Museum shops and design retailers want a wooden sea turtle automaton: a rechargeable ornament for a desk or shelf that swims in place. They sell it boxed, under their own label, to adults. Buyers pay for real wood and for visible, lifelike motion. All four flippers, the head and the body should therefore move together. One control starts and stops it, and nothing needs adjusting after unpacking.

It will run for hours at a time on display, where visitors will take hold of a flipper while it moves. Shops do their own repairs, so a worn motor or cell must come out with hand tools and without taking the animal apart.

The maker is a small workshop for wood and fine metalwork. It has CNC machines, lathes, sheet-metal and printing equipment, and the usual outside suppliers for castings, mouldings, pressings, gears, plating and electronics.

| Need | Target or limit |
|---|---|
| Volume | 400 a year |
| Maker's cost | €160 at most |
| Shelf room, in motion | 290 wide × 180 deep × 230 mm high |
| Mass | 650 g at most |
| Swimming rate | about 20 strokes a minute |
| Front flippers' beat at the shoulder | about 38° |
| Power while running | 0.25 W |
| Running time on a charge | 4 h or more |
| Charging | USB Type-C, 5 V, 0.5 A at most; plug body 12.35 × 6.5 mm; may run while charging |
| Stability | stands on a 10° slope |
| Flipper held by hand while running | no damage |
| Rooms | heated, 35 to 65 % relative humidity |
| Repair | motor and cell changed with hand tools, animal left in place |

---

**What the motion asks for**

The animal needs ten movements: lift, sweep and elbow on each front flipper, two rear flippers, body and head. The forces are small. I estimate 6 mN·m to lift one front limb. The hard case is a visitor's hand, because whatever the drive can push then goes through the thinnest piece.

Stability and mass pull together. A solid beech plinth of 130 × 84 × 70 mm would weigh about 500 g (717 cm³ × 0.7), so it must be hollow, and the heavy drive belongs inside it.

**One motor, and how the motion gets up to the animal**

| Choice | Taken | Rejected, and why |
|---|---|---|
| Source of motion | one gearmotor with linkages | a servo per movement: eight or more, plus a controller and leads up the legs, which eats the €160 |
| Lifting the arms | stiff 1 mm wires that push | cords only pull, so each arm would need a lifting spring |
| Rocking the body | eccentric on a second shaft | on the crankshaft, the front bar would lean 14° instead of 3° |
| Sweep, nod and rowing | taken from the body's own rocking | more cranks and more wires through the top |

The turtle stands on two flat brass bars. The rear one is fixed in the base. The front one rides on a 2.2 mm eccentric and meets the body 27.6 mm from the rear pivot, so the body rocks asin(2.2/27.6) = 4.6° each way.

The head of the fixed bar carries a yoke, and a steering rod runs from it to each shoulder. The rod's line passes 19 mm from the body's pivot and 5.6 mm from the arm's sweep axis, so 9.1° of rocking sweeps the arm by about 9.1 × 19/5.6 = 31°. The same bar works the rear flippers and the head, so the head dips further than the body.

**The beat**

The cranks have a radius of 7.8 mm. The shoulders rise and fall about 2 mm with the body, nearly in step with the wires, so about 6 mm each way is left at the hook. The hook is 19 mm from the lift pin: 2 × asin(6/19) = 37°. A brass link folds the elbow as the arm moves.

**Torque, and a hand on the flipper**

- Need: two arms take 2 × 6/18 × 7.8 = 5 mN·m at the crank. The body adds about 2. Doubled for friction, that is 14 mN·m.
- Supply: 30 mN·m rated. A current limiter caps it at 40, or 20 at the motor through the 2:1 gears.
- Wire: 40/7.8 = 5.1 N at mid stroke. A 1 mm steel wire 118 mm long buckles at π²EI/L² = 6.7 N. At 0.8 mm it would buckle at 2.8 N.
- Front bar: 40/2.2 = 18 N, against about 240 N to buckle its 4.5 × 2 mm section.
- Shoulder link: if an arm is held against its sweep, 18 N × 27.6/19 puts about 26 N on a nylon ball end, and more near the eccentric's dead centres.
- Hand: its own push comes on top. The elbow link turns the blade about as far again as the arm, 30 mm out, so at 80 mm out 6.7 × 18/(80 + 50) = 0.9 N already bows the wire.

Within about 50° of dead centre the crank can exceed the wire's buckling load. Up to 2.8 mm of stroke is then left, and the wire must bow and spring back. That is why it is hard-drawn. On the downstroke the wire pulls and cannot give by bowing, so there its hook takes the peak.

**Gears that sit in bent sheet**

A 200:1 motor should turn at about 42 rpm on the cell. A 22-tooth pinion on a 44-tooth wheel brings that to 21. A second 44-tooth wheel drives the eccentric's shaft. A pin through a 2 mm hole in each wheel and in the frame sets the phase.

At module 0.5 the root clearance is 0.125 mm, and two bent parts cannot hold the motor's distance that closely. The motor therefore slides ±0.8 mm in slots and is set against a paper strip.

**Pieces and processes at 400 a year**

Tooling is the cost trap. A €3,000 blanking die would add €7.50 to each turtle in the first year. So flat pieces are laser-cut, and their working holes are then reamed, tapped or milled.

| Pieces | Material | Process and what it asks |
|---|---|---|
| Base, head, tail, blades, rear flippers | beech | routed or ball-milled; every surface reachable from a few sides |
| Shell, belly, arm sleeves | walnut | the same; shell lines cut with one 1.5 mm ball cutter |
| Bottom cover | plywood | laser |
| Bars, arm cores, tongues, elbow and neck links, neck lever | brass C260 sheet | laser, reamed |
| Bracket, yoke, shoulder blocks, cranks | brass C360 | milled, cross holes in jigs |
| Button, collars, wheels | brass C360 | turned; wheels hobbed |
| Frame, motor plate | stainless 304, 2 mm | laser, bent; bush seats reamed in line |
| Drive wires | stainless 304, hard-drawn | bent |
| Shafts, eccentric, pinion, lift pins, link bushes, shoulder screws | stainless 303 | turned; pinion hobbed |
| Bushes, crank pins | phosphor bronze | turned |
| Circuit board | FR4 | bought to drawing |

Gearmotor, cell, switch, ball rod ends, dowels, standard screws and feet are bought.

**Power and leads**

The cell holds 3.7 V × 0.4 Ah = 1.48 Wh. At 0.25 W that is 5.9 h, or about 4.7 h if a fifth is unusable. The charger takes 0.25 A, and the port draws 0.39 A at most with the motor running. All leads stay in the base, so none flexes.

**Assembly and repair**

The drive is built, timed and meshed on the bench with bars and wires attached. It then goes into the base from below, bars and hooks leading. The body is pinned to the bars, each arm is threaded over its wire's hook, and the shell closes the top.

For repair the cover comes off. The motor leaves downward on its own plate after two screws, and the cell peels off foam tape.

**Wood that moves**

Two screws locate the frame. Three more hold it through 2.6 mm holes on 2.2 mm screws. Across the grain the cover's 79 mm recess may shrink about 0.8 mm (1 %), and the cover has 1.4 mm of play. That is for beech cut at mid humidity. Cut at 65 %, it may shrink 2 % (1.6 mm) and grip the cover, so it must be conditioned first.

**Check against the brief**

| Target | Verdict |
|---|---|
| Shelf room | met: about 255 × 157 × 201 mm at the extremes of motion |
| Mass | met: about 550 g |
| Rate | about 21 a minute, faster on a full cell; to be tested |
| Beat | met: about 37° |
| Power | 3.7 V × 0.06 A = 0.22 W estimated; to be tested |
| Running time | 4.7 h by calculation; to be tested |
| Charging | met: 0.39 A; the recess clears the plug by 0.5 mm |
| 10° slope | met: centre of gravity about 74 mm up, feet reach 29 mm out, tips at about 21° |
| Held flipper | to be tested: by calculation the wire holds at mid stroke, but near dead centre it bows on the push and loads its hook on the pull, and the ball ends take 26 N or more; hook, wire and ball ends must be worked out for these peaks and a hand's push |
| Humidity | to be tested |
| Repair | cell met: it unplugs and leaves through the floor. The motor leaves the same way, but a plug for its leads isn't in the model yet and must be added; a new motor must be set to its mesh |
| Cost | not costed; one motor, laser-cut flats and no dies or moulds serve it, but every piece must be priced against the €160 |
| One control, no adjusting | met: one latching button; timing and mesh are set at the maker's |
| Hours on display | wear life to be worked out and tested |

I accept these weak spots, except the missing clutch and the thin bars, which stay open:
- There is no slip clutch, so protection rests on the current limiter. It doesn't limit a hand's push; if the parts can't bear that, a clutch or a sprung wire must go in.
- The gears can be heard.
- The slots in the top are open to dust.
- The bars are only 2 mm thick, so 1 N sideways moves the body about 1 mm. A hand pulls harder: their bending stress must be worked out, and the bars thickened if they would yield.
- Setting the mesh is a manual job on every unit.

design.py (build123d, millimetres) builds the pieces and their assembly, and ends with product, the parts list, where each made piece names the folder of its shop programs. Part 1 of 3:

FILE: design.py
"""Motorised wooden sea turtle. One gearmotor in the base turns a crankshaft and a camshaft: the cranks lift the arms by
two wires, the eccentric pitches the body, and the pitching sweeps the arms, nods the head and rows the rear flippers."""
from bisect import bisect
from functools import cache
from itertools import accumulate
from math import acos, atan2, copysign, cos, degrees, hypot, pi, radians, sin, sqrt, tan

from build123d import *


LEFT, RIGHT = -1, 1  # the turtle's sides, as the sign of y; the head points to -x
SIDES = (LEFT, RIGHT)
ON_BASE, UNDER = (Align.CENTER, Align.CENTER, Align.MIN), (Align.CENTER, Align.CENTER, Align.MAX)

M2, M16, M2_HOLE, M16_HOLE, M2_HEAD = 2, 1.6, 2.2, 1.7, 4.5  # threads, their clearance holes, the countersink

# Base
BASE_L, BASE_W, BASE_CORNER, BASE_EDGE = 130, 84, 28, 8
FOOT_D, FOOT_H, FOOT_PITCH = 10, 2, (88, 50)
TOP = FOOT_H + 70
CEILING, SKIN = TOP - 11, TOP - 6  # the seat of the frame, and the thinner top at the slots and the switch
ROOM_L, ROOM_W, ROOM_CORNER, BAY_W = 106, 73, 8.5, 56  # BAY_W: the narrower end for the electrics
COVER_T, COVER_RIM, COVER_PLAY, COVER_PITCH = 4, 2.5, (0.3, 0.7), (118, 26)  # play along and across the base's grain
COVER_SCREW, COVER_PILOT, COVER_HOLE = (2, 16), (1.4, 14), 2.4  # diameter and length
WIRE_SLOT, WIRE_SLOT_X, WIRE_SLOT_Y = (26, 3.6), -27, 33
BAR_SLOTS, BAR_SLOT_W = [(-12, 14), (10.5, 7.5)], 3  # middle and length of each
SLOT_RELIEF_W = 13.5
SLOT_RELIEFS = [(-32, -3, 0), (3.5, 17.5, 0), *((-45, -9, side * (ROOM_W - SLOT_RELIEF_W) / 2) for side in SIDES)]  # under the slots: from x, to x, at y
FRAME_SCREWS, FRAME_SCREW_L = [(-42.5, 11), (0, 11)], 14  # through the top; they locate the frame
ANCHOR_SCREWS = [*((x, -y) for x, y in FRAME_SCREWS), (10.5, 19)]  # from below; they hold the frame, however the wood shrinks
ANCHOR_SCREW, ANCHOR_PILOT, ANCHOR_HOLE = (2.2, 9.5), (1.6, 8.5), 2.6
BUTTON_X, BUTTON_D, BUTTON_PROUD, BUTTON_PLAY = 37, 9.5, 2, 0.5
BUTTON_FLANGE = (12, 1.2)  # keeps the button in the base

SHELF_X, SHELF_Z = 20, TOP - 22
RELIEF_W, RELIEF_CORNER, RELIEFS = 18, 6.5, [(-8, 16), (23, ROOM_W / 2)]  # room behind the board: for switch and sockets, for the port's stakes
STAKE_ROOM = 3
BOARD_W, BOARD_Y, BOARD_T, BOARD_CORNERS = 30, (-13, 36.3), 1.6, (2, 9)
BOARD_SCREWS = [(x, y) for x in (-11.5, 11.5) for y in (-9, 21)]  # from the button's axis
BOARD_SCREW, BOARD_PILOT, BOARD_HOLE = (2.2, 13), (1.6, 14), 2.6
PORT, PORT_RECESS, PORT_WEB = (9.6, 4), (13.5, 7.5, 1.2), 1  # USB Type-C: receptacle 8.94 x 3.26, plug body 12.35 x 6.5, even with square corners
PORT_Z = SHELF_Z - BOARD_T - 1.6
SWITCH, SWITCH_PINS, SWITCH_HOLE, PLUNGER, SWITCH_TRAVEL = 8.5, (2.5, 5.4), 0.9, (3, 5.5), 2
BUTTON_Z = SHELF_Z + SWITCH + PLUNGER[1]
BUTTON_H = TOP + BUTTON_PROUD - BUTTON_Z
CELL, CELL_Z = (5, 35, 25), 24
CELL_SOCKET, MOTOR_SOCKET, SOCKET_PITCH, SOCKET_H = (5, 9), (-6, 9), 2, 6  # JST PH, from the button's axis
LAMP_X, LAMP_HOLE = -9, 2  # charging lamp, from the port
CLIP, CLIP_AT, LEAD_D = (8, 4.2, 8), (0, 20), 1

# Bars and pins
BAR_W, BAR_T, REAR_BAR_LEAN = 4.5, 2, 7.5
PIN_SEAT, PIN_PRESS, PIN_EYE, WOOD_EYE, SIDE_PLAY = 2, 0.025, 2.1, 2.2, 0.1  # the pins press into reamed seats and run in the eyes
PIN_D, PIN_CHAMFER, LIFT_PIN_L = PIN_SEAT + PIN_PRESS, 0.2, 6
DOWEL_EYE = PIN_SEAT + 0.03  # reamed to slip on a dowel

MODULE, WHEEL_TEETH, PINION_TEETH, BACKLASH, GEAR_W = 0.5, 44, 22, 0.05, 3  # BACKLASH: what comes off the teeth of each gear
SHAFT_D, SHAFT_PLAY, SHAFT_FLAT, FLAT_L = 3, 0.04, 1.1, 4
CRANK_X, SHAFT_Z = -33.5, TOP - 28
CAM_X = CRANK_X + MODULE * WHEEL_TEETH
MOTOR_Z = SHAFT_Z - MODULE * (WHEEL_TEETH + PINION_TEETH) / 2
CRANK_R, CRANK_T, CRANK_TIP, CRANK_Y = 7.8, 4, 5, 31.2  # CRANK_Y: its outer face
THROW, JOURNAL_D, JOURNAL_PLAY, ECCENTRIC_D = 2.2, 10, 0.06, 14
CRANK_ANGLE, CAM_ANGLE, PINION_ANGLE = 180, 3.5 * 360 / WHEEL_TEETH, -5 * 360 / PINION_TEETH
TIMING_R, TIMING_D = 7.5, 2  # at these angles a setting pin passes through each wheel into the frame's cheek
HUB_D, HUB_L, END_FLOAT = 8, 4, 0.1
STRAP_D, STRAP_FLANGE = 15, 1
FRAME_T, FRAME_BEND, FRAME_Y, FRAME_X = 2, 2, 18, (-46, 2.5)  # FRAME_Y: the cheeks' outer faces
CHEEK_MARGIN, CHEEK_CORNER = 7.5, 4
TAB_X, TAB_Z, TAB_ROOT_Y = (4.5, 16), TOP - 36, 24  # the tab's root props the frame against the ceiling
WINDOW = (12, 5)
BUSH_D, BUSH_L, BUSH_FLANGE, PRESS = 5, 3, (7, 2), 0.03  # the bores are reamed again in line once pressed in
GEAR_Y = FRAME_Y + BUSH_FLANGE[1] + END_FLOAT
HUB_Y = GEAR_Y + GEAR_W + HUB_L / 2
COLLAR_Y, STRAP_HUB_Y = GEAR_Y + HUB_L / 2, BAR_T / 2 + SIDE_PLAY + HUB_L / 2
CRANKSHAFT_ENDS, CRANKSHAFT_FLATS = (-CRANK_Y, CRANK_Y), (-CRANK_Y + CRANK_T / 2, -COLLAR_Y, HUB_Y, CRANK_Y - CRANK_T / 2)
CAMSHAFT_ENDS, CAMSHAFT_FLATS = (-GEAR_Y - HUB_L, HUB_Y + HUB_L / 2), (-COLLAR_Y, -STRAP_HUB_Y, STRAP_HUB_Y + STRAP_FLANGE, HUB_Y)
SET_SCREW_L = 3
MOTOR, MOTOR_BOSS, MOTOR_SHAFT_L, MOTOR_HOLES = (12, 10, 24), 4, 10, 9  # N20 gearmotor's standard face
MOTOR_PILOT, MOTOR_SCREW, MOTOR_Y = MOTOR_BOSS + 0.05, (1.6, 3.5, 2.8, 0.8), 13  # MOTOR_Y: the motor's face
PLATE_X, PLATE_END, PLATE_SCREWS = (-30, -20.5), -8.5, [(-23.5, side * 5) for side in SIDES]  # the motor plate reaches up between the shafts
PLATE_MARGINS = (7.5, 6)  # ahead of the motor's axis, above and below it
MESH_TRAVEL = 0.8  # the motor slides so far up and down in the plate's slots, to set the pinion's mesh
MOTOR_SLOTS = [(CRANK_X, MOTOR_PILOT), *((CRANK_X + side * MOTOR_HOLES / 2, M16_HOLE) for side in SIDES)]  # x and width: for its boss and its screws
PINION_HUB_Y = GEAR_Y - HUB_L / 2

BODY_AT, PITCH = (21, TOP + 79), 12
SWEEP, LIFT, FOLD, SPLAY = 25, -6, 45, 45  # arm forward, arm up, blade down, rear flipper out; left and right are set alike

# The fittings in the body: x and z in the body's own frame
REAR_PIVOT, FRONT_PIVOT, NECK_PIVOT, PIVOT_EYE = (0, 2.5), (-27.5, 5.1), (-33, 5.1), 2.5
BAR_FOOT, BAR_FOOT_W, BAR_TAPER = -118.5, 8, (-97, -90)  # along the rear bar from its pivot; the foot widens toward the tail
BAR_SCREWS, BAR_DOWELS, BAR_DOWEL, FOOT_SHIFT = (-105, -111), (-101, -115), (2, 4), (BAR_FOOT_W - BAR_W) / 2
BAR_EYE_D, BAR_HEAD, YOKE_BOLT_AT, YOKE_BOLT = 5.5, 24.5, 19, (1.6, 16, 3.2, 1.3)
DOWEL_EYE_AT, DOWEL_SLOT_AT = ((FOOT_SHIFT, y) for y in BAR_DOWELS)  # the upper dowel places the bar, the lower one only sets its lean
DOWEL_SLOT_L = 2.5  # along the bar, so that it takes up the scatter of the dowels' distance
REAR_BAR_HOLES = [*(((FOOT_SHIFT, y), M2_HOLE) for y in BAR_SCREWS), (DOWEL_EYE_AT, DOWEL_EYE), ((0, 0), PIVOT_EYE), ((0, YOKE_BOLT_AT), M16_HOLE)]
BRACKET_X, BRACKET_W, BRACKET_H, BRACKET_ARM = (-35.5, 6.5), 8, 7.5, (6, 3.2)
BRACKET_SLOT, BRACKET_SLOTS, BRACKET_SCREWS, NECK_FORK = 8.6, (0, -27.2), (-18, -9), (-29, 1.5)
FORK_W = BAR_T + SIDE_PLAY
NECK_TANG_X, NECK_TANG_Z, NECK_EYE_D, NECK_HORN = -43, (7, 15), 4.6, (-7, 11)  # the neck lever
NECK_LEVER_ENDS = [((NECK_PIVOT[0], 12), 3), (NECK_HORN, 2)]
YOKE_LEAN, YOKE_SEAT, YOKE_T = 45, 3.5, 3  # the yoke lies on the slanted head of the rear bar, this far from its bolt
YOKE_ARM, YOKE_END, YOKE_BOSS = (-1, 7, 3.6), 4.3, (4.4, 1.6)  # arm: x and y of the balls, width
# Ball rod end: the ball's diameter, length, neck and bore; the socket's diameter, thickness, reach, shank and depth of thread
BALL, SOCKET, BALL_PLAY, ROD_L, BALL_SCREW = (4, 4, 2.6, 1.65), (5.8, 2, 10, 3.4, 6.7), 0.04, 18, (1.6, 7, 2.4, 0.5)
WIRE_D, WIRE_EYE, WIRE_HOOK, WIRE_TWIST = 1, 1.9, 1.8, 18
WIRE_PITCH = 1.1  # the lower eye is one whole coil
CRANK_PIN, CRANK_PIN_SHANK, CRANK_PIN_END = (2.5, 2.9), 3.8, 0.7
E_CLIP, E_CLIP_GROOVE = (1.9, 4.5, 0.5), 0.55  # DIN 6799: groove, outside, thickness; the groove's width
# Shoulder screws: the eye they fit, the shoulder's length, thread, pitch, length and relief, head diameter and height
SWEEP_SCREW, PIVOT_SCREW = (3, 7.5, 2, 0.4, 3.1, 0.8, 3.8, 1), (PIVOT_EYE, 5.1, 2, 0.4, 3.1, 0.8, 3.6, 1)
SCREW_SLOT, PIVOT_PLAY = (0.5, 0.45), 0.05
LINK_BUSH, LINK_BUSH_FLANGE, LINK_SCREW = (2.5, 1.3), (3.6, 0.3), (1.6, 3.5, 2.4, 0.5)  # the pivots of the flat links
LINK_T, LINK_W, LINK_EYE, LINK_BUSH_L = 1, 2.6, 4.3, LINK_BUSH[1] + LINK_BUSH_FLANGE[1]
NECK_LINK_Y, HIP_BALL_Y = -(BAR_T + LINK_BUSH[1]) / 2, BAR_T / 2 + LINK_BUSH_L + BALL[1] / 2

# Left arm: x outward, y toward the tail, z up, from the lift pin; the block from its sweep screw
SHOULDER, LIFT_OFFSET = (-27, 11.5, 6.5), 5
BLOCK_W, BLOCK_Z, BLOCK_BACK, BLOCK_NOSE, BLOCK_BLEND = 6.7, (-3.2, 4.2), -2.6, 2.3, 1.1
LUG_BALL, LUG_LEAN, LUG_W, LUG_T = (4.3, 6.8, 1.4), 55, 3.6, 3  # the ball of the shoulder link, and the lug under it
ANCHOR_Z, HORN = 6, (1.5, -5.8)  # the ends of the elbow link, on the block and on the tongue
ELBOW, SLEEVE_SCREW_X, HOOK = (30, 3), 13.5, (18.5, -4.4)
CORE_T, CORE_W, CORE_R, HOOK_HOLE, ELBOW_PIN = 1.6, 4, 2.3, 2, (2, 8)
TONGUE_T, TONGUE_END, TONGUE_Z = 2.5, 18, (-6.6, -3)
ELBOW_LINK_KNEES = [(6.5, -1), (21, -3.2)]
FORK_ROOT, LUG_L = LIFT_OFFSET - CORE_R - 0.4, LUG_BALL[1] + LUG_W / 2 - BLOCK_W / 2
TONGUE_Y = (CORE_T + TONGUE_T) / 2 + SIDE_PLAY / 2
ELBOW_LINK_Y = BLOCK_W / 2 + LINK_BUSH[1] / 2
SLEEVE_X, SLEEVE_Y, SLEEVE_Z, SLEEVE_EDGE, SLEEVE_NOSE = (10.5, 34.3), (-2.5, 6.4), (-1.3, 7.2), 4, 4.3
SLEEVE_NOTCH, SLEEVE_HEEL, SLEEVE_SCREW = ((26.5, -2.2), 2.8), 1.5, (1.6, 8, 2.4, 0.5)
SLEEVE_SLOTS = [(5, -CORE_T / 2 - SIDE_PLAY, CORE_T / 2, 5.2), (25, -CORE_T / 2, TONGUE_Y + TONGUE_T / 2 + 0.3, 5.2),
                (5, -CORE_T / 2, 5.3, 1.5)]  # for core, tongue and elbow link: start, front, back, roof

# Carved bodies. Rows run along x; "full" is how full the section is (2 an ellipse): across the top, up the sides, below;
# each end rounds off over a depth, down to a share of its width and of its height.
SHELL_ROWS = [(-40, 15, 15, 29.5), (-31, 22, 13.5, 33.5), (-21, 28, 11, 36), (-9, 33, 8, 37), (4, 34, 7, 35.5), (18, 31, 8.5, 32),
              (30, 25, 12.5, 28), (42, 17, 14.5, 23), (56, 7.5, 11, 17.5)]  # x, half width, bottom, top
HOLLOW_ROWS = [(-35, 15, 24), (-24, 19, 30.5), (-9, 19, 32.5), (4, 14, 31), (16, 13.5, 25), (30, 8.5, 18)]  # x, half width, top
BELLY_ROWS = [(-35, 12, -3.5), (-27, 18, -4.5), (-16, 23.5, -5), (-2, 26.5, -5), (12, 26, -4.5), (26, 23, -3.5), (41, 16, -2.5)]  # x, half width, bottom
HEAD_ROWS = [(-89, 3.5, 17, 23), (-85, 6.5, 11.5, 25), (-80, 10, 5.5, 29), (-73, 13, 1, 31.5), (-65, 14, -1, 31.5), (-57, 13.5, -0.5, 30.5),
             (-50, 12.5, -1, 27.5), (-43, 11.5, -2, 24), (-28, 9.5, 2, 20.5)]  # x, half width, bottom, top
TAIL_ROWS = [(39.5, 5.5, -1, 7.5), (45, 6.5, 0, 10), (52, 5.5, 1, 10.5), (58, 4, 2, 9), (63, 3, 2, 6.5)]  # x, half width, bottom, top
BLADE_ROWS = [(4, -5.5, 17, -7.5, -1), (12, -6, 20.5, -7.5, 0), (22, -4.5, 25.5, -7.5, 0), (33, -2, 30.5, -7.5, -0.5), (44, 3, 33.5, -7, -1),
              (55, 8.5, 36.5, -6.5, -1), (67, 19, 39.5, -6.5, -1.5), (79, 29, 39.5, -6, -2)]  # x, front, back, bottom, top
FLIPPER_ROWS = [(-6, -4, 6.5, 4, 10.5), (3, -8, 8.5, 3.5, 11), (12, -12, 8, 2.5, 10.5), (20, -12.5, 7.5, 0.5, 8), (28, -15, 10.5, -1.5, 4),
                (36, -18.5, 15, -3, 0.5), (48, -21.5, 21, -5, -3)]  # x, front, back, bottom, top
SHELL_RIM, WAIST_Z, SEAM_Z = 3, 10, 8.5  # SEAM_Z: where shell and belly meet
SHELL = dict(rows=[(x, -y, y, z0, z0 + SHELL_RIM, z1) for x, y, z0, z1 in SHELL_ROWS], full=(1.65, 2.3, 3.5), ends=((6, 0.4, 0.4), (5, 0.15, 0.15)))
HOLLOW = dict(rows=[(x, -y, y, 0, 5, z) for x, y, z in HOLLOW_ROWS], full=(2.6, 2.6, 2), ends=((5, 0.6, 0.6), (6, 0.45, 0.6)))
BELLY = dict(rows=[(x, -y, y, z, WAIST_Z, 2 * WAIST_Z - z) for x, y, z in BELLY_ROWS], full=(2.3, 2.3, 2.3), ends=((4, 0.6, 0.85), (5, 0.5, 0.85)))
HEAD = dict(rows=[(x, -y, y, z0, (z0 + z1) / 2, z1) for x, y, z0, z1 in HEAD_ROWS], full=(2.2, 2.2, 2.2), ends=((3, 0.15, 0.15), (0, 1, 1)))
TAIL = dict(rows=[(x, -y, y, z0, (z0 + z1) / 2, z1) for x, y, z0, z1 in TAIL_ROWS], full=(2.2, 2.2, 2.2), ends=((3, 0.65, 0.7), (2.5, 0.15, 0.15)))
BLADE = dict(rows=[(x, y0, y1, z0, (z0 + z1) / 2, z1) for x, y0, y1, z0, z1 in BLADE_ROWS], full=(2.3, 2.3, 2.6), ends=((3, 0.8, 0.35), (5, 0.15, 0.2)))
FLIPPER = dict(rows=[(x, y0, y1, z0, (z0 + z1) / 2, z1) for x, y0, y1, z0, z1 in FLIPPER_ROWS], full=(2.5, 2.5, 2.6), ends=((5, 0.4, 0.6), (0, 1, 1)))

# Carved lines, as (x, angle round the section from the left side: 90 is the top)
GOUGE_D, GROOVE, FINE_GROOVE = 1.5, 0.6, 0.5  # one round gouge cuts all lines but the neck fold and the flutes, and the plates between them are not crowned
RIM_LINE = [(-34.5, 90), (-34, 72), (-32, 54), (-27.5, 44), (-20.5, 25), (-12, 14), (2, 12), (13, 15), (26, 17), (36, 27), (40, 33), (45, 46), (48, 66), (49, 90)]
ZIGZAG = [(-27.5, 44), (-19, 66), (-8.5, 45), (1, 63), (9.5, 52), (20, 69), (22.5, 60), (29, 73), (40, 33)]
CROSS_LINES = [(-19, 65), (1, 62), (20, 68), (29, 72)]  # from these corners over the top
RIBS = [[(-8.5, 46), (-12, 14)], [(9.5, 53), (12, 15)], [(22.5, 61), (27.5, 18)]]
RIM_PLATES = [[(-32, 54), (-37.5, 52)], [(-26.5, 41), (-32, 28)], [(-20.5, 25), (-27, 9)], [(-12, 14), (-14, 0)], [(2, 12), (3.5, 0)],
              [(13, 15), (14.5, 0)], [(25, 17), (26.5, 0)], [(36, 27), (38, 0)], [(45, 46), (47.5, 0)]]
BELLY_LINES, BELLY_LINE_ENDS = (-13, 9, 21), 12
EYE, EYE_SIZE = (-70.5, 8), (4.8, 11)
FACE_LINES = [[(-78, 5), (-76.5, 17), (-73.5, 25), (-69.5, 27), (-65.5, 22), (-63.5, 12)],  # upper lid
              [(-78, 27), (-73, 38), (-68, 39), (-64, 37), (-58.5, 50), (-62.5, 72), (-66, 86)],  # brow and crown
              [(-76.5, -4), (-74.5, -10), (-71, -13), (-66, -9)],  # lower lid
              [(-84.5, -8), (-78, -25), (-71.5, -28), (-64.5, -22), (-58.5, -16)]]  # mouth
SNOUT_LINE = [(-80, 22), (-80.8, 40), (-82, 64), (-82.5, 90)]
NECK_FOLD, FOLD_GOUGE = [(-48.5, 88), (-48.5, 57), (-50.5, 27), (-52.5, 2), (-54, -18), (-53, -55)], (4, 0.7)
NOSTRIL = (-86.5, 37)
TOES = [(34, -21), (42, -21), (45.5, -18), (44.8, -10), (44.8, -4), (42.5, 2.5), (43, 9.5), (41, 12.5), (38.3, 12.8), (36, 15.5), (33, 17)]
FLUTES, FLUTE_GOUGE = [[(22, -3), (46, -11)], [(22, -1.5), (45, 3)], [(24, 2), (41, 12)]], (12, 0.6)  # in plan
BLADE_ROOT, BLADE_ROOT_BLEND = [(4, -2), (6.2, 4), (6.2, 16.5), (13, 23.5)], 6  # in plan
PORE, PORE_Y, PORE_D = (-7.5, 5.5), 23, 2

# Where the wooden parts meet
NECK_ARCH, SCOOP = (12.8, 13.8, 11.5), (9.5, -26, 7.2)  # arch: half width, height, middle; scoop: radius, x, z, opened to clear the raised arm
SHOULDER_ROOM = (9.3, 16)  # radius and top
NECK_HEEL, NECK_HEEL_BLEND, NECK_END = (-36.8, 9), 2.5, -33.5
NECK_MORTISE = NECK_TANG_Z[1] - NECK_TANG_Z[0] + 1.6  # its round ends pass the tang's corners
LUG_ROOM = 12  # radius about the sweep screw, in the belly's rim
SHOULDER_CUT_X, HIP_CUT_X, HIP_SHELF_Z, WELL_W, WELL_CORNER = -19, 20, 2, 32, 4
BELLY_SLOTS, BELLY_SLOT_W = [(-27, 10), (0.3, 9)], 3
HIP, HIP_Z, HIP_BOSS, HIP_PIN = (29.5, 13), 4, 8, (2, 18)
MID_SPLAY, HIP_BALL, HIP_LUG_D = 52, (-4, 8, 7.5), 5  # at mid stroke the ball stands here from the hip pin, in the body's axes
HIP_LUG_L, HIP_SCREW, HIP_PILOT = 6, (1.6, 10), (1.2, 7)
TENON_X, TENON_W, TENON_Z, TENON_WALL = (32, 42), 4, (1, 5.5), 2.5
SHELL_SCREW_AT, SHELL_SCREW_TILT = (6, 20.5), 25  # at the seam; they lean so that a driver from below passes beside the base
SHELL_SCREW_DROP, SHELL_SCREW_HOLES, SHELL_PILOT = 3.5, (2.4, 4.6), (1.6, 11)  # the screws are those of the board
BELLY_SCREW_Z, HIP_PIN_Z, PIVOT_WAY = -4.8, 1, 4
HIP_PIN_ROOF = HIP_PIN_Z + HIP_PIN[1] + 1  # the end of its hole in the shell
GLUE = 0.05


# Frames of the links

def across(y, x=0.0, z=0.0, angle=0.0, way=LEFT):
    """Stands a piece with its axis along y, pointing to the side `way`, and its own x at `angle` from x toward z."""
    return Pos(x, y, z) * Rot(0, -angle, 0) * Rot(-90 * way, 0, 0)


def point(frame, x=0.0, y=0.0, z=0.0):
    return (frame * Pos(x, y, z)).position


def direction(frame, x=0.0, y=0.0, z=0.0):
    return point(frame, x, y, z) - frame.position


def polar(radius, angle):
    return radius * cos(radians(angle)), radius * sin(radians(angle))


def line_frame(start, end, normal):
    """At `start`, with x toward `end` and z as near to `normal` as can be."""
    ahead, normal = (end - start).normalized(), Vector(normal)
    return Plane(start, ahead, normal - ahead * normal.dot(ahead)).location


def plate(frame, side, y, thickness):
    """Place of a flat piece of an arm, centred y toward the tail."""
    return frame * across(-side * y + thickness / 2)


def rearward(frame, side, x, y, z):
    """Place in an arm of a pin or screw whose own z points toward the tail."""
    return frame * across(-side * y, x, z, way=-side)


BODY = Pos(BODY_AT[0], 0, BODY_AT[1]) * Rot(0, PITCH, 0)
BLOCK = {s: BODY * Pos(SHOULDER[0], s * SHOULDER[1], SHOULDER[2]) * Rot(0, 0, s * (90 + SWEEP)) for s in SIDES}
ARM = {s: BLOCK[s] * Pos(LIFT_OFFSET, 0, 0) * Rot(0, -LIFT, 0) for s in SIDES}
HAND = {s: ARM[s] * Pos(ELBOW[0], 0, ELBOW[1]) * Rot(0, FOLD, 0) for s in SIDES}
LEG = {s: BODY * Pos(HIP[0], s * HIP[1], 0) * Rot(0, 0, s * SPLAY) for s in SIDES}
REAR_BAR = BODY * Pos(REAR_PIVOT[0], 0, REAR_PIVOT[1]) * Rot(0, REAR_BAR_LEAN - PITCH, 0)
YOKE = REAR_BAR * Pos(0, 0, YOKE_BOLT_AT) * Rot(0, -YOKE_LEAN, 0)
CRANKSHAFT, CAMSHAFT = Pos(CRANK_X, 0, SHAFT_Z) * Rot(0, -CRANK_ANGLE, 0), Pos(CAM_X, 0, SHAFT_Z) * Rot(0, -CAM_ANGLE, 0)
BOARD = Pos(BUTTON_X, 0, SHELF_Z) * Rot(180, 0, 0)  # its parts hang down

JOURNAL_AT, FRONT_PIN_AT = point(CAMSHAFT, THROW), point(BODY, FRONT_PIVOT[0], 0, FRONT_PIVOT[1])
FRONT_BAR_L = (FRONT_PIN_AT - JOURNAL_AT).length
FRONT_BAR = Plane(JOURNAL_AT + Vector(0, BAR_T / 2, 0), FRONT_PIN_AT - JOURNAL_AT, (0, -1, 0)).location
TAB_HOLES, TAB_SEATS = ([(at.X, at.Z) for at in (point(REAR_BAR, FOOT_SHIFT, 0, along) for along in row)] for row in (BAR_SCREWS, BAR_DOWELS))
TIMING_HOLES = [(at.X, at.Z) for at in (point(CRANKSHAFT, TIMING_R), point(CAMSHAFT, TIMING_R))]
ELBOW_LINK_ENDS = [(at.X, at.Z) for at in (point(Rot(0, LIFT, 0), z=ANCHOR_Z), point(Pos(ELBOW[0], 0, ELBOW[1]) * Rot(0, FOLD, 0), HORN[0], 0, HORN[1]))]
CRANK_PIN_AT = {s: point(CRANKSHAFT, CRANK_R, s * (CRANK_Y + CRANK_PIN[1] / 2)) for s in SIDES}
HOOK_AT = {s: point(ARM[s], HOOK[0], 0, HOOK[1]) for s in SIDES}
NECK_HORN_AT, NECK_BOLT_AT = point(BODY, NECK_HORN[0], NECK_LINK_Y, NECK_HORN[1]), point(YOKE, y=NECK_LINK_Y)
NECK_LINK_ENDS = [(0, 0), ((NECK_BOLT_AT - NECK_HORN_AT).length, 0)]
SHELL_SCREW_IN_BODY = {s: Pos(SHELL_SCREW_AT[0], s * SHELL_SCREW_AT[1], SEAM_Z) * Rot(s * SHELL_SCREW_TILT, 0, 0) for s in SIDES}

# The balls of the rod ends, each with z from its seat toward the head of its screw
BALL_ON_BLOCK = {s: Pos(LUG_BALL[0], -s * LUG_BALL[1], LUG_BALL[2]) * Rot(0, LUG_LEAN, 0) for s in SIDES}
BALL_ON_FLIPPER = {s: Rot(0, 0, -s * MID_SPLAY) * across(-s * HIP_BALL[1], HIP_BALL[0], HIP_BALL[2], way=-s) for s in SIDES}
SHOULDER_BALLS = {s: (YOKE * Pos(YOKE_ARM[0], s * YOKE_ARM[1], YOKE_SEAT + YOKE_T + BALL[1] / 2), BLOCK[s] * BALL_ON_BLOCK[s]) for s in SIDES}
HIP_BALLS = {s: (YOKE * across(s * HIP_BALL_Y, way=s), LEG[s] * BALL_ON_FLIPPER[s]) for s in SIDES}
ROD_LINKS = [*SHOULDER_BALLS.values(), *HIP_BALLS.values()]
UP = direction(BODY, z=1)


# Carved bodies

def section(form, x):
    """Middle, waist, half width, height and depth of a carved body at x, on smooth curves through its rows."""
    rows = form["rows"]
    k = max(i for i in range(len(rows) - 1) if rows[i][0] <= x or i == 0)
    before, a, b, after = rows[max(k - 1, 0)], rows[k], rows[k + 1], rows[min(k + 2, len(rows) - 1)]
    step = b[0] - a[0]
    t = (x - a[0]) / step
    y0, y1, z0, waist, z1 = [(1 + 2 * t) * (1 - t) ** 2 * a[i] + t * t * (3 - 2 * t) * b[i] + step * t * (1 - t)
                             * ((1 - t) * (b[i] - before[i]) / (b[0] - before[0]) - t * (after[i] - a[i]) / (after[0] - a[0])) for i in range(1, 6)]
    wide = high = 1
    for inside, (depth, keep_y, keep_z) in zip((x - rows[0][0], rows[-1][0] - x), form["ends"]):
        if depth and inside < depth:
            f = sqrt(max(1 - (1 - inside / depth) ** 2, 0))
            wide, high = wide * (keep_y + (1 - keep_y) * f), high * (keep_z + (1 - keep_z) * f)
    return (y0 + y1) / 2, waist, wide * (y1 - y0) / 2, high * (z1 - waist), high * (waist - z0)


def on_skin(form, x, angle, sizes=None):
    middle, waist, half, height, depth = sizes or section(form, x)
    c, s = polar(1, angle)
    top, sides, below = form["full"]
    y, z = (abs(c) ** (2 / top), height * s ** (2 / sides)) if s >= 0 else (abs(c) ** (2 / below), -depth * (-s) ** (2 / below))
    return Vector(x, middle - half * copysign(y, c), waist + z)


def skin_normal(form, x, angle):
    along, around = on_skin(form, x + 0.2, angle) - on_skin(form, x - 0.2, angle), on_skin(form, x, angle + 2) - on_skin(form, x, angle - 2)
    return along.cross(around).normalized()


def spaced(values, steps, count):
    """count + 1 values at even distances along a run whose steps between the given values are known."""
    run = [0, *accumulate(steps)]
    spots = [(bisect(run, s := run[-1] * k / count) - 1, s) for k in range(1, count)]
    return [values[0], *(values[i] + (values[i + 1] - values[i]) * (s - run[i]) / steps[i] for i, s in spots), values[-1]]


def outline(form, x, spans=14):
    sizes, halves = section(form, x), []
    for way in (1, -1):
        fine = [on_skin(form, x, way * k * 1.5, sizes) for k in range(121)]
        fine[-1] = Vector(x, sizes[0] + sizes[2], sizes[1])
        steps = [(b - a).length for a, b in zip(fine, fine[1:])]
        lead = Vector(0, 0, way * sum(steps) / spans)
        halves.append(Edge.make_spline(spaced(fine, steps, spans), [lead, -lead], parameters=list(range(spans + 1)), scale=False))
    return Wire(halves)


def carved(form, count=36):
    """The smooth solid lofted through a body's rows."""
    x0, x1 = form["rows"][0][0], form["rows"][-1][0]
    xs = [x0 + (x1 - x0) * (1 - cos(pi * k / 400)) / 2 for k in range(401)]
    sizes = [section(form, x) for x in xs]
    steps = [hypot(xs[k + 1] - xs[k], 1.5 * max(abs(b - a) for a, b in zip(sizes[k], sizes[k + 1]))) for k in range(400)]
    return Solid.make_loft([outline(form, x) for x in spaced(xs, steps, count)])


def gouge_path(form, line, depth, d=GOUGE_D, fade=(False, False)):
    """Path of the centre of a round gouge along a line on the skin; at an end that fades it lifts out of the wood."""
    corners = [Vector(*corner) for corner in line]
    steps = [(on_skin(form, *b) - on_skin(form, *a)).length for a, b in zip(line, line[1:])]
    count = max(round(sum(steps) / (1.3 * d)), 4)
    spots = spaced(corners, steps, count)
    spots = [spots[0], *((a + b * 4 + c) / 6 for a, b, c in zip(spots, spots[1:], spots[2:])), spots[-1]]
    lifts = [max(out * max(1 - n / 2, 0) ** 2 for out, n in zip(fade, (k, count - k))) for k in range(count + 1)]
    normals = [skin_normal(form, spot.X, spot.Y) for spot in spots]
    path = [on_skin(form, spot.X, spot.Y) + normal * (d / 2 - depth + lift * (depth + 0.2)) for spot, normal, lift in zip(spots, normals, lifts)]
    return dict(path=path, normals=normals, d=d)


def other_side(line):
    return [(x, 180 - angle) for x, angle in line]


def both_sides(lines):
    return [*lines, *map(other_side, lines)]


def gouge(cut):
    """What a gouge takes away along its path, which may close on itself."""
    path, rings = cut["path"], []
    closed = (path[0] - path[-1]).length < 0.01
    around = [path[-2] if closed else path[0], *path, path[1] if closed else path[-1]]
    for before, at, after, normal in zip(around, path, around[2:], cut["normals"]):
        ahead = (after - before).normalized()
        rings.append(Wire.make_circle(cut["d"] / 2, Plane(at, normal - ahead * normal.dot(ahead), ahead)))
    if not closed:
        return Solid.make_loft(rings)
    half = len(rings) // 2
    return Solid(Shell([Solid.make_loft(part).faces().sort_by(SortBy.AREA)[-1] for part in (rings[:half + 1], rings[half:])]))


def shell_cuts():
    """The lines between the shell's plates: the rim line, the strokes of the two zigzags, and what branches from them."""
    strokes = [list(ends) for ends in zip(ZIGZAG, ZIGZAG[1:])]
    return [[gouge_path(SHELL, RIM_LINE + other_side(RIM_LINE)[-2::-1], GROOVE + 0.05)],
            [gouge_path(SHELL, line, GROOVE) for line in both_sides(strokes[::2])],
            [gouge_path(SHELL, line, GROOVE - 0.05) for line in both_sides(strokes[1::2])],
            [gouge_path(SHELL, line, FINE_GROOVE) for line in both_sides(RIBS) + [[(x, a), (x, 180 - a)] for x, a in CROSS_LINES]],
            [gouge_path(SHELL, line, FINE_GROOVE - 0.05, fade=(False, True)) for line in both_sides(RIM_PLATES)]]


def belly_cuts():
    return [gouge_path(BELLY, [(x, -BELLY_LINE_ENDS), (x + 3, -90), (x, BELLY_LINE_ENDS - 180)], FINE_GROOVE - 0.1, fade=(True, True)) for x in BELLY_LINES]


def head_cuts():
    eye = [(EYE[0] + EYE_SIZE[0] * cos(k * pi / 12), EYE[1] + EYE_SIZE[1] * sin(k * pi / 12)) for k in range(25)]
    return [*(gouge_path(HEAD, line, GROOVE) for line in both_sides([eye])),
            *(gouge_path(HEAD, line, FINE_GROOVE - 0.1, fade=(True, True)) for line in both_sides(FACE_LINES)),
            gouge_path(HEAD, SNOUT_LINE + other_side(SNOUT_LINE)[-2::-1], FINE_GROOVE - 0.2, fade=(True, True)),
            *(gouge_path(HEAD, line, FOLD_GOUGE[1], FOLD_GOUGE[0], fade=(True, True)) for line in both_sides([NECK_FOLD]))]


def nostrils():
    spots = [(on_skin(HEAD, *spot), skin_normal(HEAD, *spot)) for spot in (NOSTRIL, *other_side([NOSTRIL]))]
    return [dict(path=[at + normal * (GOUGE_D / 2 - FINE_GROOVE)], normals=[normal], d=GOUGE_D) for at, normal in spots]


def flute(start, end):
    """A flute between two toes of the left rear flipper, which deepens toward the edge."""
    d, depth = FLUTE_GOUGE
    path = []
    for k in range(7):
        x, y = (a + (b - a) * k / 6 for a, b in zip(start, end))
        middle, waist, half, height, _ = section(FLIPPER, x)
        top = waist + height * (1 - abs((y - middle) / half) ** FLIPPER["full"][0]) ** (1 / FLIPPER["full"][1])
        path.append(Vector(x, y, top + d / 2 + 1.2 - (depth + 1.2) * sin(k * pi / 12) ** 0.6))
    return dict(path=path, normals=[Vector(0, 0, 1)] * len(path), d=d)


def strip(points, width):
    """A flat strip with round ends through points."""
    with BuildSketch(mode=Mode.PRIVATE) as band:
        for a, b in zip(points, points[1:]):
            SlotCenterPoint(((a[0] + b[0]) / 2, (a[1] + b[1]) / 2), b, width)
    return band.sketch


def handed(part, side):
    return part if side == LEFT else mirror(part, Plane.XZ)


@cache
def shell_blank():
    """The shell before its plates are carved."""
    with BuildPart() as shell:
        add(carved(SHELL))
        split(bisect_by=Plane.XY.offset(SEAM_Z))
        add(carved(HOLLOW, 24), mode=Mode.SUBTRACT)
        with BuildSketch(Plane.YZ.offset(NECK_END + 6)):  # arch over the neck
            with Locations((0, NECK_ARCH[2])):
                Ellipse(NECK_ARCH[0], NECK_ARCH[1])
        extrude(amount=-20, mode=Mode.SUBTRACT)
        with Locations(across(0, *SCOOP[1:])):  # scoops over the arms
            Cylinder(SCOOP[0], 80, mode=Mode.SUBTRACT)
        with Locations(*[(SHOULDER[0], side * SHOULDER[1], 0) for side in SIDES]):
            Cylinder(*SHOULDER_ROOM, align=ON_BASE, mode=Mode.SUBTRACT)
        with Locations(*[at * Pos(0, 0, SHELL_PILOT[1]) for at in SHELL_SCREW_IN_BODY.values()]):
            Cylinder(SHELL_PILOT[0] / 2, SHELL_PILOT[1] + 1, align=UNDER, mode=Mode.SUBTRACT)
        with Locations(*[(HIP[0], side * HIP[1], 0) for side in SIDES]):  # the hip pins locate the shell
            Cylinder(WOOD_EYE / 2, HIP_PIN_ROOF, align=ON_BASE, mode=Mode.SUBTRACT)
    return shell.part


def make_shell():
    with BuildPart() as shell:
        add(shell_blank())
        for cuts in shell_cuts():
            add([gouge(cut) for cut in cuts], mode=Mode.SUBTRACT)
    return shell.part


def make_belly():
    with BuildPart() as belly:
        add(carved(BELLY))
        split(bisect_by=Plane.XY.offset(SEAM_Z), keep=Keep.BOTTOM)
        add([gouge(cut) for cut in belly_cuts()], mode=Mode.SUBTRACT)
        with BuildSketch():  # the openings for the shoulders, and the well for the bracket
            with Locations((SHOULDER_CUT_X, 0)):
                Rectangle(30, 60, align=(Align.MAX, Align.CENTER))
            with Locations((HIP_CUT_X - WELL_CORNER, 0)):
                RectangleRounded(50, WELL_W, WELL_CORNER, align=(Align.MAX, Align.CENTER))
        extrude(amount=WAIST_Z, mode=Mode.SUBTRACT)
        with Locations(*[(SHOULDER[0], side * SHOULDER[1], HIP_Z) for side in SIDES]):  # room for the ends of the shoulder links
            Cylinder(LUG_ROOM, WAIST_Z, align=ON_BASE, mode=Mode.SUBTRACT)
        with BuildSketch(Plane.XY.offset(HIP_Z)):  # the openings for the rear flippers, round the tail's socket
            with Locations((HIP_CUT_X - WELL_CORNER - 5, 0)):
                Rectangle(15, WELL_W - 2 * WELL_CORNER, align=(Align.MIN, Align.CENTER))
            with Locations((HIP_CUT_X, 0)):
                Rectangle(30, 60, align=(Align.MIN, Align.CENTER))
            with Locations((TENON_X[0] - TENON_WALL, 0)):
                RectangleRounded(20, TENON_W + 2 * TENON_WALL, TENON_WALL, align=(Align.MIN, Align.CENTER), mode=Mode.SUBTRACT)
        extrude(amount=WAIST_Z, mode=Mode.SUBTRACT)
        with Locations((HIP_CUT_X, 0, TENON_Z[1])):
            Box(30, WELL_W, WAIST_Z, align=(Align.MIN, Align.CENTER, Align.MIN), mode=Mode.SUBTRACT)
        with BuildSketch(Plane.XY.offset(HIP_SHELF_Z)):  # the shelves fall away outside the hip bosses
            with Locations(*[(HIP_CUT_X + 15, side * (HIP[1] + 10)) for side in SIDES]):
                RectangleRounded(30, 26, 2)
            with Locations(*[(HIP[0], side * (HIP[1] - HIP_BOSS / 2)) for side in SIDES]):
                SlotOverall(2 * HIP_BOSS, HIP_BOSS, rotation=90, mode=Mode.SUBTRACT)
        extrude(amount=WAIST_Z, mode=Mode.SUBTRACT)
        with BuildSketch(Plane.XY.offset(TENON_Z[0])):
            with Locations((TENON_X[0] - GLUE, 0)):
                SlotOverall(20, TENON_W + 2 * GLUE, align=(Align.MIN, Align.CENTER))
            with Locations((BELLY_ROWS[-1][0], 0)):  # lead-in
                RegularPolygon(TENON_W / 2 + 1.1, 4)
        extrude(amount=WAIST_Z, mode=Mode.SUBTRACT)
        with BuildSketch():
            for x, length in BELLY_SLOTS:
                with Locations((x, 0)):
                    SlotOverall(length, BELLY_SLOT_W)
        extrude(amount=-WAIST_Z, mode=Mode.SUBTRACT)
        with Locations(*[Pos(x, 0, BELLY_SCREW_Z) * Rot(180, 0, 0) for x in BRACKET_SCREWS]):
            add(countersink(M2_HOLE, M2_HEAD, 6), mode=Mode.SUBTRACT)
        with Locations(*[at * Pos(0, 0, -SHELL_SCREW_DROP) for at in SHELL_SCREW_IN_BODY.values()]):
            Cylinder(SHELL_SCREW_HOLES[0] / 2, WAIST_Z, align=ON_BASE, mode=Mode.SUBTRACT)
            Cylinder(SHELL_SCREW_HOLES[1] / 2, WAIST_Z, align=UNDER, mode=Mode.SUBTRACT)
        with Locations(*[(HIP[0], side * HIP[1], HIP_PIN_Z) for side in SIDES]):
            Cylinder((HIP_PIN[0] + GLUE) / 2, WAIST_Z, align=ON_BASE, mode=Mode.SUBTRACT)
        with Locations(*[across(side * PORE_Y, *PORE, way=side) for side in SIDES]):
            Cylinder(PORE_D / 2, 5, align=ON_BASE, mode=Mode.SUBTRACT)
        with Locations(across(0, *REAR_PIVOT, way=RIGHT)):  # the way in for the rear pivot screw and its driver
            Cylinder(PIVOT_WAY / 2, 30, align=ON_BASE, mode=Mode.SUBTRACT)
    return belly.part


def make_head():
    with BuildPart() as head:
        add(carved(HEAD))
        add([gouge(cut) for cut in head_cuts()], mode=Mode.SUBTRACT)
        with Locations(*[Plane(cut["path"][0], z_dir=cut["normals"][0]).location for cut in nostrils()]):
            Sphere(GOUGE_D / 2, mode=Mode.SUBTRACT)
        with BuildSketch(Plane.XZ):  # the neck's end, with a heel that clears the bracket
            Polygon((NECK_HEEL[0], -10), (-20, -10), (-20, 30), (NECK_END, 30), (NECK_END, NECK_HEEL[1]), NECK_HEEL, align=None)
            fillet(vertices().sort_by_distance((*NECK_HEEL, 0))[0], NECK_HEEL_BLEND)
        extrude(amount=15, both=True, mode=Mode.SUBTRACT)
        with BuildSketch(Plane.YZ.offset(NECK_TANG_X)):  # mortise for the neck lever
            with Locations((0, sum(NECK_TANG_Z) / 2)):
                SlotOverall(NECK_MORTISE, BAR_T + 2 * GLUE, rotation=90)
        extrude(amount=NECK_END - NECK_TANG_X, mode=Mode.SUBTRACT)
    return head.part


def make_tail():
    with BuildPart() as tail:
        add(carved(TAIL, 24))
        split(bisect_by=Plane.YZ.offset(BELLY_ROWS[-1][0]))
        with BuildSketch(Plane.XY.offset(TENON_Z[0])):
            with Locations((sum(TENON_X) / 2 + 1, 0)):
                SlotOverall(TENON_X[1] - TENON_X[0] + 2, TENON_W)
        extrude(amount=TENON_Z[1] - TENON_Z[0])
    return tail.part


@cache
def left_blade():
    with BuildPart() as blade:
        add(carved(BLADE))
        with BuildSketch(Plane.XY.offset(5)):  # the root is cut back behind its leading lobe
            Polygon(*BLADE_ROOT, (0, BLADE_ROOT[-1][1]), (0, BLADE_ROOT[0][1]), align=None)
            fillet([vertices().sort_by_distance((*corner, 0))[0] for corner in BLADE_ROOT[1:3]], BLADE_ROOT_BLEND)
        extrude(amount=-15, mode=Mode.SUBTRACT)
        with BuildSketch(Plane.XY.offset(TONGUE_Z[1])):  # slot for the tongue
            with Locations((TONGUE_END + TONGUE_T / 2 + GLUE, TONGUE_Y)):
                SlotOverall(TONGUE_END + 2, TONGUE_T + 2 * GLUE, align=(Align.MAX, Align.CENTER))
        extrude(amount=-10, mode=Mode.SUBTRACT)
    return blade.part


def make_blade(side):
    return handed(left_blade(), side)


@cache
def left_flipper():
    with BuildPart() as flipper:
        add(carved(FLIPPER))
        for ends in FLUTES:
            add(gouge(flute(*ends)), mode=Mode.SUBTRACT)
        with BuildSketch(Plane.XY.offset(-15)):  # scalloped toes
            with BuildLine():
                Spline(*TOES)
                Polyline(TOES[-1], (TOES[-1][0], 30), (55, 30), (55, -30), (TOES[0][0], -30), TOES[0])
            make_face()
        extrude(amount=30, mode=Mode.SUBTRACT)
        with Locations((0, 0, HIP_Z)):  # the flat that rides on the hip boss
            Cylinder(HIP_BOSS / 2 + 3, 5, align=UNDER, mode=Mode.SUBTRACT)
        seat = BALL_ON_FLIPPER[LEFT] * Pos(0, 0, -BALL[1] / 2)
        with BuildSketch(Plane(seat * Rot(90, 0, 0))):  # round lug for the hip link
            Rectangle(HIP_LUG_D / 2, HIP_LUG_L + HIP_LUG_D / 2, align=(Align.MIN, Align.MAX))
            fillet(vertices().sort_by_distance((HIP_LUG_D, -2 * HIP_LUG_L, 0))[0], 2)
        revolve(axis=Axis(seat))
        with Locations(seat):  # the ball's seat, and the pilot for its screw
            Box(3 * HIP_LUG_D, 3 * HIP_LUG_D, 2 * HIP_LUG_D, align=ON_BASE, mode=Mode.SUBTRACT)
            Cylinder(HIP_PILOT[0] / 2, HIP_PILOT[1], align=UNDER, mode=Mode.SUBTRACT)
        Cylinder(WOOD_EYE / 2, 30, mode=Mode.SUBTRACT)
    return flipper.part


def make_rear_flipper(side):
    return handed(left_flipper(), side)


def sleeve_outline():
    (x0, x1), (z0, z1) = SLEEVE_X, SLEEVE_Z
    with BuildSketch(mode=Mode.PRIVATE) as side:
        Polygon((x0, z0), (x1, z0), (x1, z1), (x0, z1), align=None)
        fillet(vertices().sort_by_distance((x1, z0, 0))[0], SLEEVE_NOSE)
        chamfer(vertices().sort_by_distance((x0, z1, 0))[0], SLEEVE_HEEL)  # passes under the shell's rim
        with Locations(SLEEVE_NOTCH[0]):
            Circle(SLEEVE_NOTCH[1], mode=Mode.SUBTRACT)
    return side.sketch


@cache
def left_sleeve():
    y0, y1 = SLEEVE_Y
    with BuildPart() as sleeve:
        with BuildSketch(Plane.XZ.offset(-y1)):
            add(sleeve_outline())
        extrude(amount=y1 - y0)
        fillet(edges().filter_by(Axis.X).group_by(Axis.Z)[-1], SLEEVE_EDGE)
        for start, front, back, roof in SLEEVE_SLOTS:
            with BuildSketch(Plane.XY.offset(roof)):
                with Locations((start, front)):
                    RectangleRounded(35, back - front, 0.75, align=Align.MIN)
            extrude(amount=-10, mode=Mode.SUBTRACT)
        with Locations(across(y1, *ELBOW)):
            Cylinder((ELBOW_PIN[0] + GLUE) / 2, y1 - y0, align=ON_BASE, mode=Mode.SUBTRACT)
        with Locations(across(y1, SLEEVE_SCREW_X, ELBOW[1])):
            Cylinder(M16_HOLE / 2, y1 - y0, align=ON_BASE, mode=Mode.SUBTRACT)
    return sleeve.part


def make_sleeve(side):
    return handed(left_sleeve(), side)


# Base

def countersink(hole, head, length):
    """The room for a countersunk screw whose head's face is at z = 0."""
    with BuildPart(mode=Mode.PRIVATE) as room:
        with BuildSketch(Plane.XZ):
            Polygon((0, 2), (head / 2, 2), (head / 2, 0), (hole / 2, (hole - head) / 2), (hole / 2, -length), (0, -length), align=None)
        revolve(axis=Axis.Z)
    return room.part


def base_rooms():
    """The rooms under the top, each with its name, its plan, and the heights of its mouth and its roof."""
    rebate = FOOT_H + COVER_T
    switch, stakes = ((BUTTON_X, (y0 + y1) / 2, RELIEF_W, y1 - y0, RELIEF_CORNER) for y0, y1 in RELIEFS)
    rooms = [("rebate for the cover", (0, 0, BASE_L - 2 * COVER_RIM, BASE_W - 2 * COVER_RIM, BASE_CORNER - COVER_RIM), FOOT_H, rebate),
             ("room of the drive", (SHELF_X / 2 - ROOM_L / 4, 0, ROOM_L / 2 + SHELF_X, ROOM_W, ROOM_CORNER), rebate, CEILING),
             ("bay of the electrics", (0, (ROOM_W - BAY_W) / 2, ROOM_L, BAY_W, ROOM_CORNER), rebate, SHELF_Z),
             ("relief for the switch", switch, SHELF_Z, SKIN), ("relief for the port", stakes, SHELF_Z, SHELF_Z + STAKE_ROOM),
             *(("relief under a slot", ((x0 + x1) / 2, y, x1 - x0, SLOT_RELIEF_W, RELIEF_CORNER), CEILING, SKIN) for x0, x1, y in SLOT_RELIEFS)]
    return [(name, Pos(x, y) * RectangleRounded(*size), mouth, roof) for name, (x, y, *size), mouth, roof in rooms]

def make_base():
    rooms = base_rooms()
    with BuildPart() as base:
        with BuildSketch(Plane.XY.offset(FOOT_H)):
            RectangleRounded(BASE_L, BASE_W, BASE_CORNER)
        extrude(amount=TOP - FOOT_H)
        fillet(edges().group_by(Axis.Z)[-1], BASE_EDGE)
        for _, room, _, roof in rooms:
            extrude(room, amount=roof, mode=Mode.SUBTRACT)
        with BuildSketch(Plane.XY.offset(TOP)):
            with Locations(*[(WIRE_SLOT_X, side * WIRE_SLOT_Y) for side in SIDES]):
                SlotOverall(*WIRE_SLOT)
            for x, length in BAR_SLOTS:
                with Locations((x, 0)):
                    SlotOverall(length, BAR_SLOT_W)
            with Locations((BUTTON_X, 0)):
                Circle((BUTTON_D + BUTTON_PLAY) / 2)
        extrude(amount=SKIN - TOP, mode=Mode.SUBTRACT)
        with Locations(*[(x, y, TOP) for x, y in FRAME_SCREWS]):
            add(countersink(M2_HOLE, M2_HEAD, TOP - CEILING), mode=Mode.SUBTRACT)
        with Locations(*[(x, y, CEILING) for x, y in ANCHOR_SCREWS]):
            Cylinder(ANCHOR_PILOT[0] / 2, ANCHOR_PILOT[1], align=ON_BASE, mode=Mode.SUBTRACT)
        with Locations((0, 0, FOOT_H + COVER_T)), GridLocations(*COVER_PITCH, 2, 2):
            Cylinder(COVER_PILOT[0] / 2, COVER_PILOT[1], align=ON_BASE, mode=Mode.SUBTRACT)
        with Locations(*[(BUTTON_X + x, y, SHELF_Z) for x, y in BOARD_SCREWS]):
            Cylinder(BOARD_PILOT[0] / 2, BOARD_PILOT[1], align=ON_BASE, mode=Mode.SUBTRACT)
        for shape, size, floor in ((SlotOverall, PORT, ROOM_W / 2 - 1), (RectangleRounded, PORT_RECESS, ROOM_W / 2 + PORT_WEB)):  # USB Type-C port in the far wall
            with BuildSketch(Plane.XZ.offset(-floor)):
                with Locations((BUTTON_X, PORT_Z)):
                    shape(*size)
            extrude(amount=-10, mode=Mode.SUBTRACT)
        with Locations(across(BASE_W / 2, BUTTON_X + LAMP_X, PORT_Z)):
            Cylinder(LAMP_HOLE / 2, 10, align=ON_BASE, mode=Mode.SUBTRACT)
    return base.part


def cover_outline():
    ends, sides = (COVER_RIM + play for play in COVER_PLAY)
    with BuildSketch(mode=Mode.PRIVATE) as shape:
        RectangleRounded(BASE_L - 2 * ends, BASE_W - 2 * sides, BASE_CORNER - COVER_RIM)
    return shape.sketch


def make_cover():
    with BuildPart() as cover:
        with BuildSketch():
            add(cover_outline())
        extrude(amount=COVER_T)
        with Locations(Rot(180, 0, 0)), GridLocations(*COVER_PITCH, 2, 2):
            add(countersink(COVER_HOLE, 2 * COVER_SCREW[0], COVER_T), mode=Mode.SUBTRACT)
    return cover.part


def make_button():
    with BuildPart() as button:
        Cylinder(BUTTON_D / 2, BUTTON_H, align=ON_BASE)
        chamfer(edges().group_by(Axis.Z)[-1], 0.5)
        Cylinder(BUTTON_FLANGE[0] / 2, BUTTON_FLANGE[1], align=ON_BASE)
    return button.part


def make_board():
    """Seen from the side of its parts; its y is the base's -y."""
    with BuildPart() as board:
        with BuildSketch():
            with Locations((0, -sum(BOARD_Y) / 2)):
                Rectangle(BOARD_W, BOARD_Y[1] - BOARD_Y[0])
            fillet(vertices().group_by(Axis.Y)[0], BOARD_CORNERS[1])
            fillet(vertices().group_by(Axis.Y)[-1], BOARD_CORNERS[0])
            with Locations(*[(x, -y) for x, y in BOARD_SCREWS]):
                Circle(BOARD_HOLE / 2, mode=Mode.SUBTRACT)
            with GridLocations(*SWITCH_PINS, 3, 2):
                Circle(SWITCH_HOLE / 2, mode=Mode.SUBTRACT)
        extrude(amount=BOARD_T)
    return board.part


# Drive

def cheek_outline():
    """A cheek of the frame, as x and z, from the end of its bend."""
    (x0, x1), z, low = FRAME_X, CEILING - FRAME_T - FRAME_BEND, SHAFT_Z - CHEEK_MARGIN
    with BuildSketch(mode=Mode.PRIVATE) as cheek:
        Polygon((x0, z), (x0, low), (CAM_X + CHEEK_MARGIN, low), (x1, SHAFT_Z), (x1, z), align=None)
        fillet(vertices().filter_by(lambda v: v.Y < z - 1), CHEEK_CORNER)
    return cheek.sketch


def tab_outline():
    with BuildSketch(mode=Mode.PRIVATE) as tab:
        with Locations((TAB_X[0], TAB_Z)):
            Rectangle(TAB_X[1] - TAB_X[0], CEILING - FRAME_T - FRAME_BEND - TAB_Z, align=Align.MIN)
        fillet(vertices().group_by(Axis.Y)[0], 2)
    return tab.sketch


def web_outline():
    flat, root = FRAME_Y - FRAME_T - FRAME_BEND, BAR_T / 2 + FRAME_T + FRAME_BEND
    (x0, x1), (x2, x3) = FRAME_X, TAB_X
    with BuildSketch(mode=Mode.PRIVATE) as web:
        Polygon((x0, -flat), (x1, -flat), (x1, root), (x3, root), (x3, TAB_ROOT_Y), (x2, TAB_ROOT_Y), (x2, flat), (x0, flat), align=None)
        with Locations((CAM_X + 1, 0)):
            RectangleRounded(*WINDOW, 1, mode=Mode.SUBTRACT)
    return web.sketch


def flange(shape, ends, top, face, way):
    """A flange folded down from a sheet whose upper face is at `top`; its outer face lies at y = `face` and looks to the side `way`."""
    outer = FRAME_T + FRAME_BEND
    with BuildPart(mode=Mode.PRIVATE) as folded:
        with BuildSketch(Plane.YZ.offset(ends[0])):
            with Locations((face - way * outer, top - outer)):
                Circle(outer)
                Circle(FRAME_BEND, mode=Mode.SUBTRACT)
                Rectangle(outer, outer, align=(Align.MIN if way == RIGHT else Align.MAX, Align.MIN), mode=Mode.INTERSECT)
        extrude(amount=ends[1] - ends[0])
        with BuildSketch(Plane.XZ.offset(-face)):
            add(shape)
        extrude(amount=way * FRAME_T)
    return folded.part


def make_frame():
    with BuildPart() as frame:
        with BuildSketch(Plane.XY.offset(CEILING)):
            add(web_outline())
            with Locations(*FRAME_SCREWS, *PLATE_SCREWS):
                Circle(M2 / 2, mode=Mode.SUBTRACT)
            with Locations(*ANCHOR_SCREWS):
                Circle(ANCHOR_HOLE / 2, mode=Mode.SUBTRACT)
        extrude(amount=-FRAME_T)
        for side in SIDES:
            add(flange(cheek_outline(), FRAME_X, CEILING, side * FRAME_Y, side))
        add(flange(tab_outline(), TAB_X, CEILING, BAR_T / 2, LEFT))
        with Locations(*[across(0, x, SHAFT_Z) for x in (CRANK_X, CAM_X)]):
            Cylinder(BUSH_D / 2, 2 * FRAME_Y, mode=Mode.SUBTRACT)
        for spots, y, d in ((TIMING_HOLES, FRAME_Y - FRAME_T, TIMING_D), (TAB_HOLES, BAR_T / 2, M2), (TAB_SEATS, BAR_T / 2, PIN_SEAT)):
            with Locations(*[across(y, x, z, way=RIGHT) for x, z in spots]):
                Cylinder(d / 2, FRAME_T, align=ON_BASE, mode=Mode.SUBTRACT)
    return frame.part


def motor_leg_outline():
    """The upright of the motor plate, as x and z, from the end of its bend."""
    (x0, x1), z, (ahead, half) = PLATE_X, CEILING - 2 * FRAME_T - FRAME_BEND, PLATE_MARGINS
    with BuildSketch(mode=Mode.PRIVATE) as leg:
        Polygon((x0, z), (x0, MOTOR_Z + half), (CRANK_X - ahead, MOTOR_Z + half), (CRANK_X - ahead, MOTOR_Z - half), (x1, MOTOR_Z - half), (x1, z), align=None)
        fillet(vertices().filter_by(lambda v: v.Y < z - 1), 3)
    return leg.sketch


def motor_foot_outline():
    with BuildSketch(mode=Mode.PRIVATE) as foot:
        with Locations((PLATE_X[0], PLATE_END)):
            Rectangle(PLATE_X[1] - PLATE_X[0], MOTOR_Y - FRAME_BEND - PLATE_END, align=Align.MIN)
        fillet(vertices().group_by(Axis.Y)[0], 2)
    return foot.sketch


def motor_slots_outline():
    """The upright slots in the motor plate's leg, as x and z."""
    with BuildSketch(mode=Mode.PRIVATE) as slots:
        for x, width in MOTOR_SLOTS:
            with Locations((x, MOTOR_Z)):
                SlotCenterToCenter(2 * MESH_TRAVEL, width, rotation=90)
    return slots.sketch


def make_motor_plate():
    """Screwed under the frame's web from below, so that the motor comes out through the bottom of the base."""
    with BuildPart() as motor_plate:
        with BuildSketch(Plane.XY.offset(CEILING - FRAME_T)):
            add(motor_foot_outline())
            with Locations(*PLATE_SCREWS):
                Circle(M2_HOLE / 2, mode=Mode.SUBTRACT)
        extrude(amount=-FRAME_T)
        add(flange(motor_leg_outline(), PLATE_X, CEILING - FRAME_T, MOTOR_Y + FRAME_T, RIGHT))
        with BuildSketch(Plane.XZ.offset(-MOTOR_Y)):
            add(motor_slots_outline())
        extrude(amount=-FRAME_T, mode=Mode.SUBTRACT)
    return motor_plate.part


def make_bush():
    with BuildPart() as bush:
        Cylinder(BUSH_FLANGE[0] / 2, BUSH_FLANGE[1], align=ON_BASE)
        Cylinder((BUSH_D + PRESS) / 2, BUSH_L, align=UNDER)
        Cylinder(SHAFT_D / 2, 20, mode=Mode.SUBTRACT)
        chamfer(edges().group_by(Axis.Z)[0] + edges().group_by(Axis.Z)[-1], 0.3)
    return bush.part


def shaft(ends, flats):
    """Along z, which is the base's y; the flats for the set screws face -x."""
    with BuildPart() as rod:
        with Locations((0, 0, ends[0])):
            Cylinder((SHAFT_D - SHAFT_PLAY) / 2, ends[1] - ends[0], align=ON_BASE)
        chamfer(edges().filter_by(GeomType.CIRCLE), 0.3)
        with Locations(*[(-SHAFT_FLAT, 0, z) for z in flats]):
            Box(1, SHAFT_D, FLAT_L, align=(Align.MAX, Align.CENTER, Align.CENTER), mode=Mode.SUBTRACT)
    return rod.part


def make_crankshaft():
    return shaft(CRANKSHAFT_ENDS, CRANKSHAFT_FLATS)


def make_camshaft():
    return shaft(CAMSHAFT_ENDS, CAMSHAFT_FLATS)


def bore_and_set_screw(z):
    """Cuts the bore for a shaft, and the M2 hole for a set screw from -x at height z."""
    with BuildPart(mode=Mode.PRIVATE) as holes:
        Cylinder(SHAFT_D / 2, 30)
        with Locations(Pos(0, 0, z) * Rot(0, -90, 0)):
            Cylinder(M2 / 2, 10, align=ON_BASE)
    return holes.part


def gear(teeth):
    pitch = MODULE * teeth / 2
    base, root, tip = pitch * cos(radians(20)), pitch - 1.25 * MODULE, pitch + MODULE
    involute = lambda r: tan(acos(min(base / r, 1))) - acos(min(base / r, 1))
    half = lambda r: degrees((pi * MODULE / 2 - BACKLASH) / (2 * pitch) + involute(pitch) - involute(r))
    radii = (root, pitch - MODULE / 4, tip)
    with BuildPart() as wheel:
        with BuildSketch():
            with BuildLine():
                for k in range(teeth):
                    at = 360 * k / teeth
                    for way in (-1, 1):
                        ThreePointArc(*[polar(r, at + way * half(r)) for r in radii])
                    CenterArc((0, 0), tip, at - half(tip), 2 * half(tip))
                    CenterArc((0, 0), root, at + half(root), 360 / teeth - 2 * half(root))
            make_face()
        extrude(amount=GEAR_W)
        Cylinder(HUB_D / 2, GEAR_W + HUB_L, align=ON_BASE)
        add(bore_and_set_screw(GEAR_W + HUB_L / 2), mode=Mode.SUBTRACT)
    return wheel.part


def make_wheel():
    """The timing hole lies on the middle of a tooth, opposite the set screw."""
    with BuildPart() as wheel:
        add(gear(WHEEL_TEETH))
        with Locations((TIMING_R, 0, 0)):
            Cylinder(TIMING_D / 2, GEAR_W, align=ON_BASE, mode=Mode.SUBTRACT)
    return wheel.part


def make_pinion():
    return gear(PINION_TEETH)


def make_collar():
    with BuildPart() as collar:
        Cylinder(HUB_D / 2, HUB_L, align=ON_BASE)
        chamfer(edges().filter_by(GeomType.CIRCLE), 0.3)
        add(bore_and_set_screw(HUB_L / 2), mode=Mode.SUBTRACT)
    return collar.part
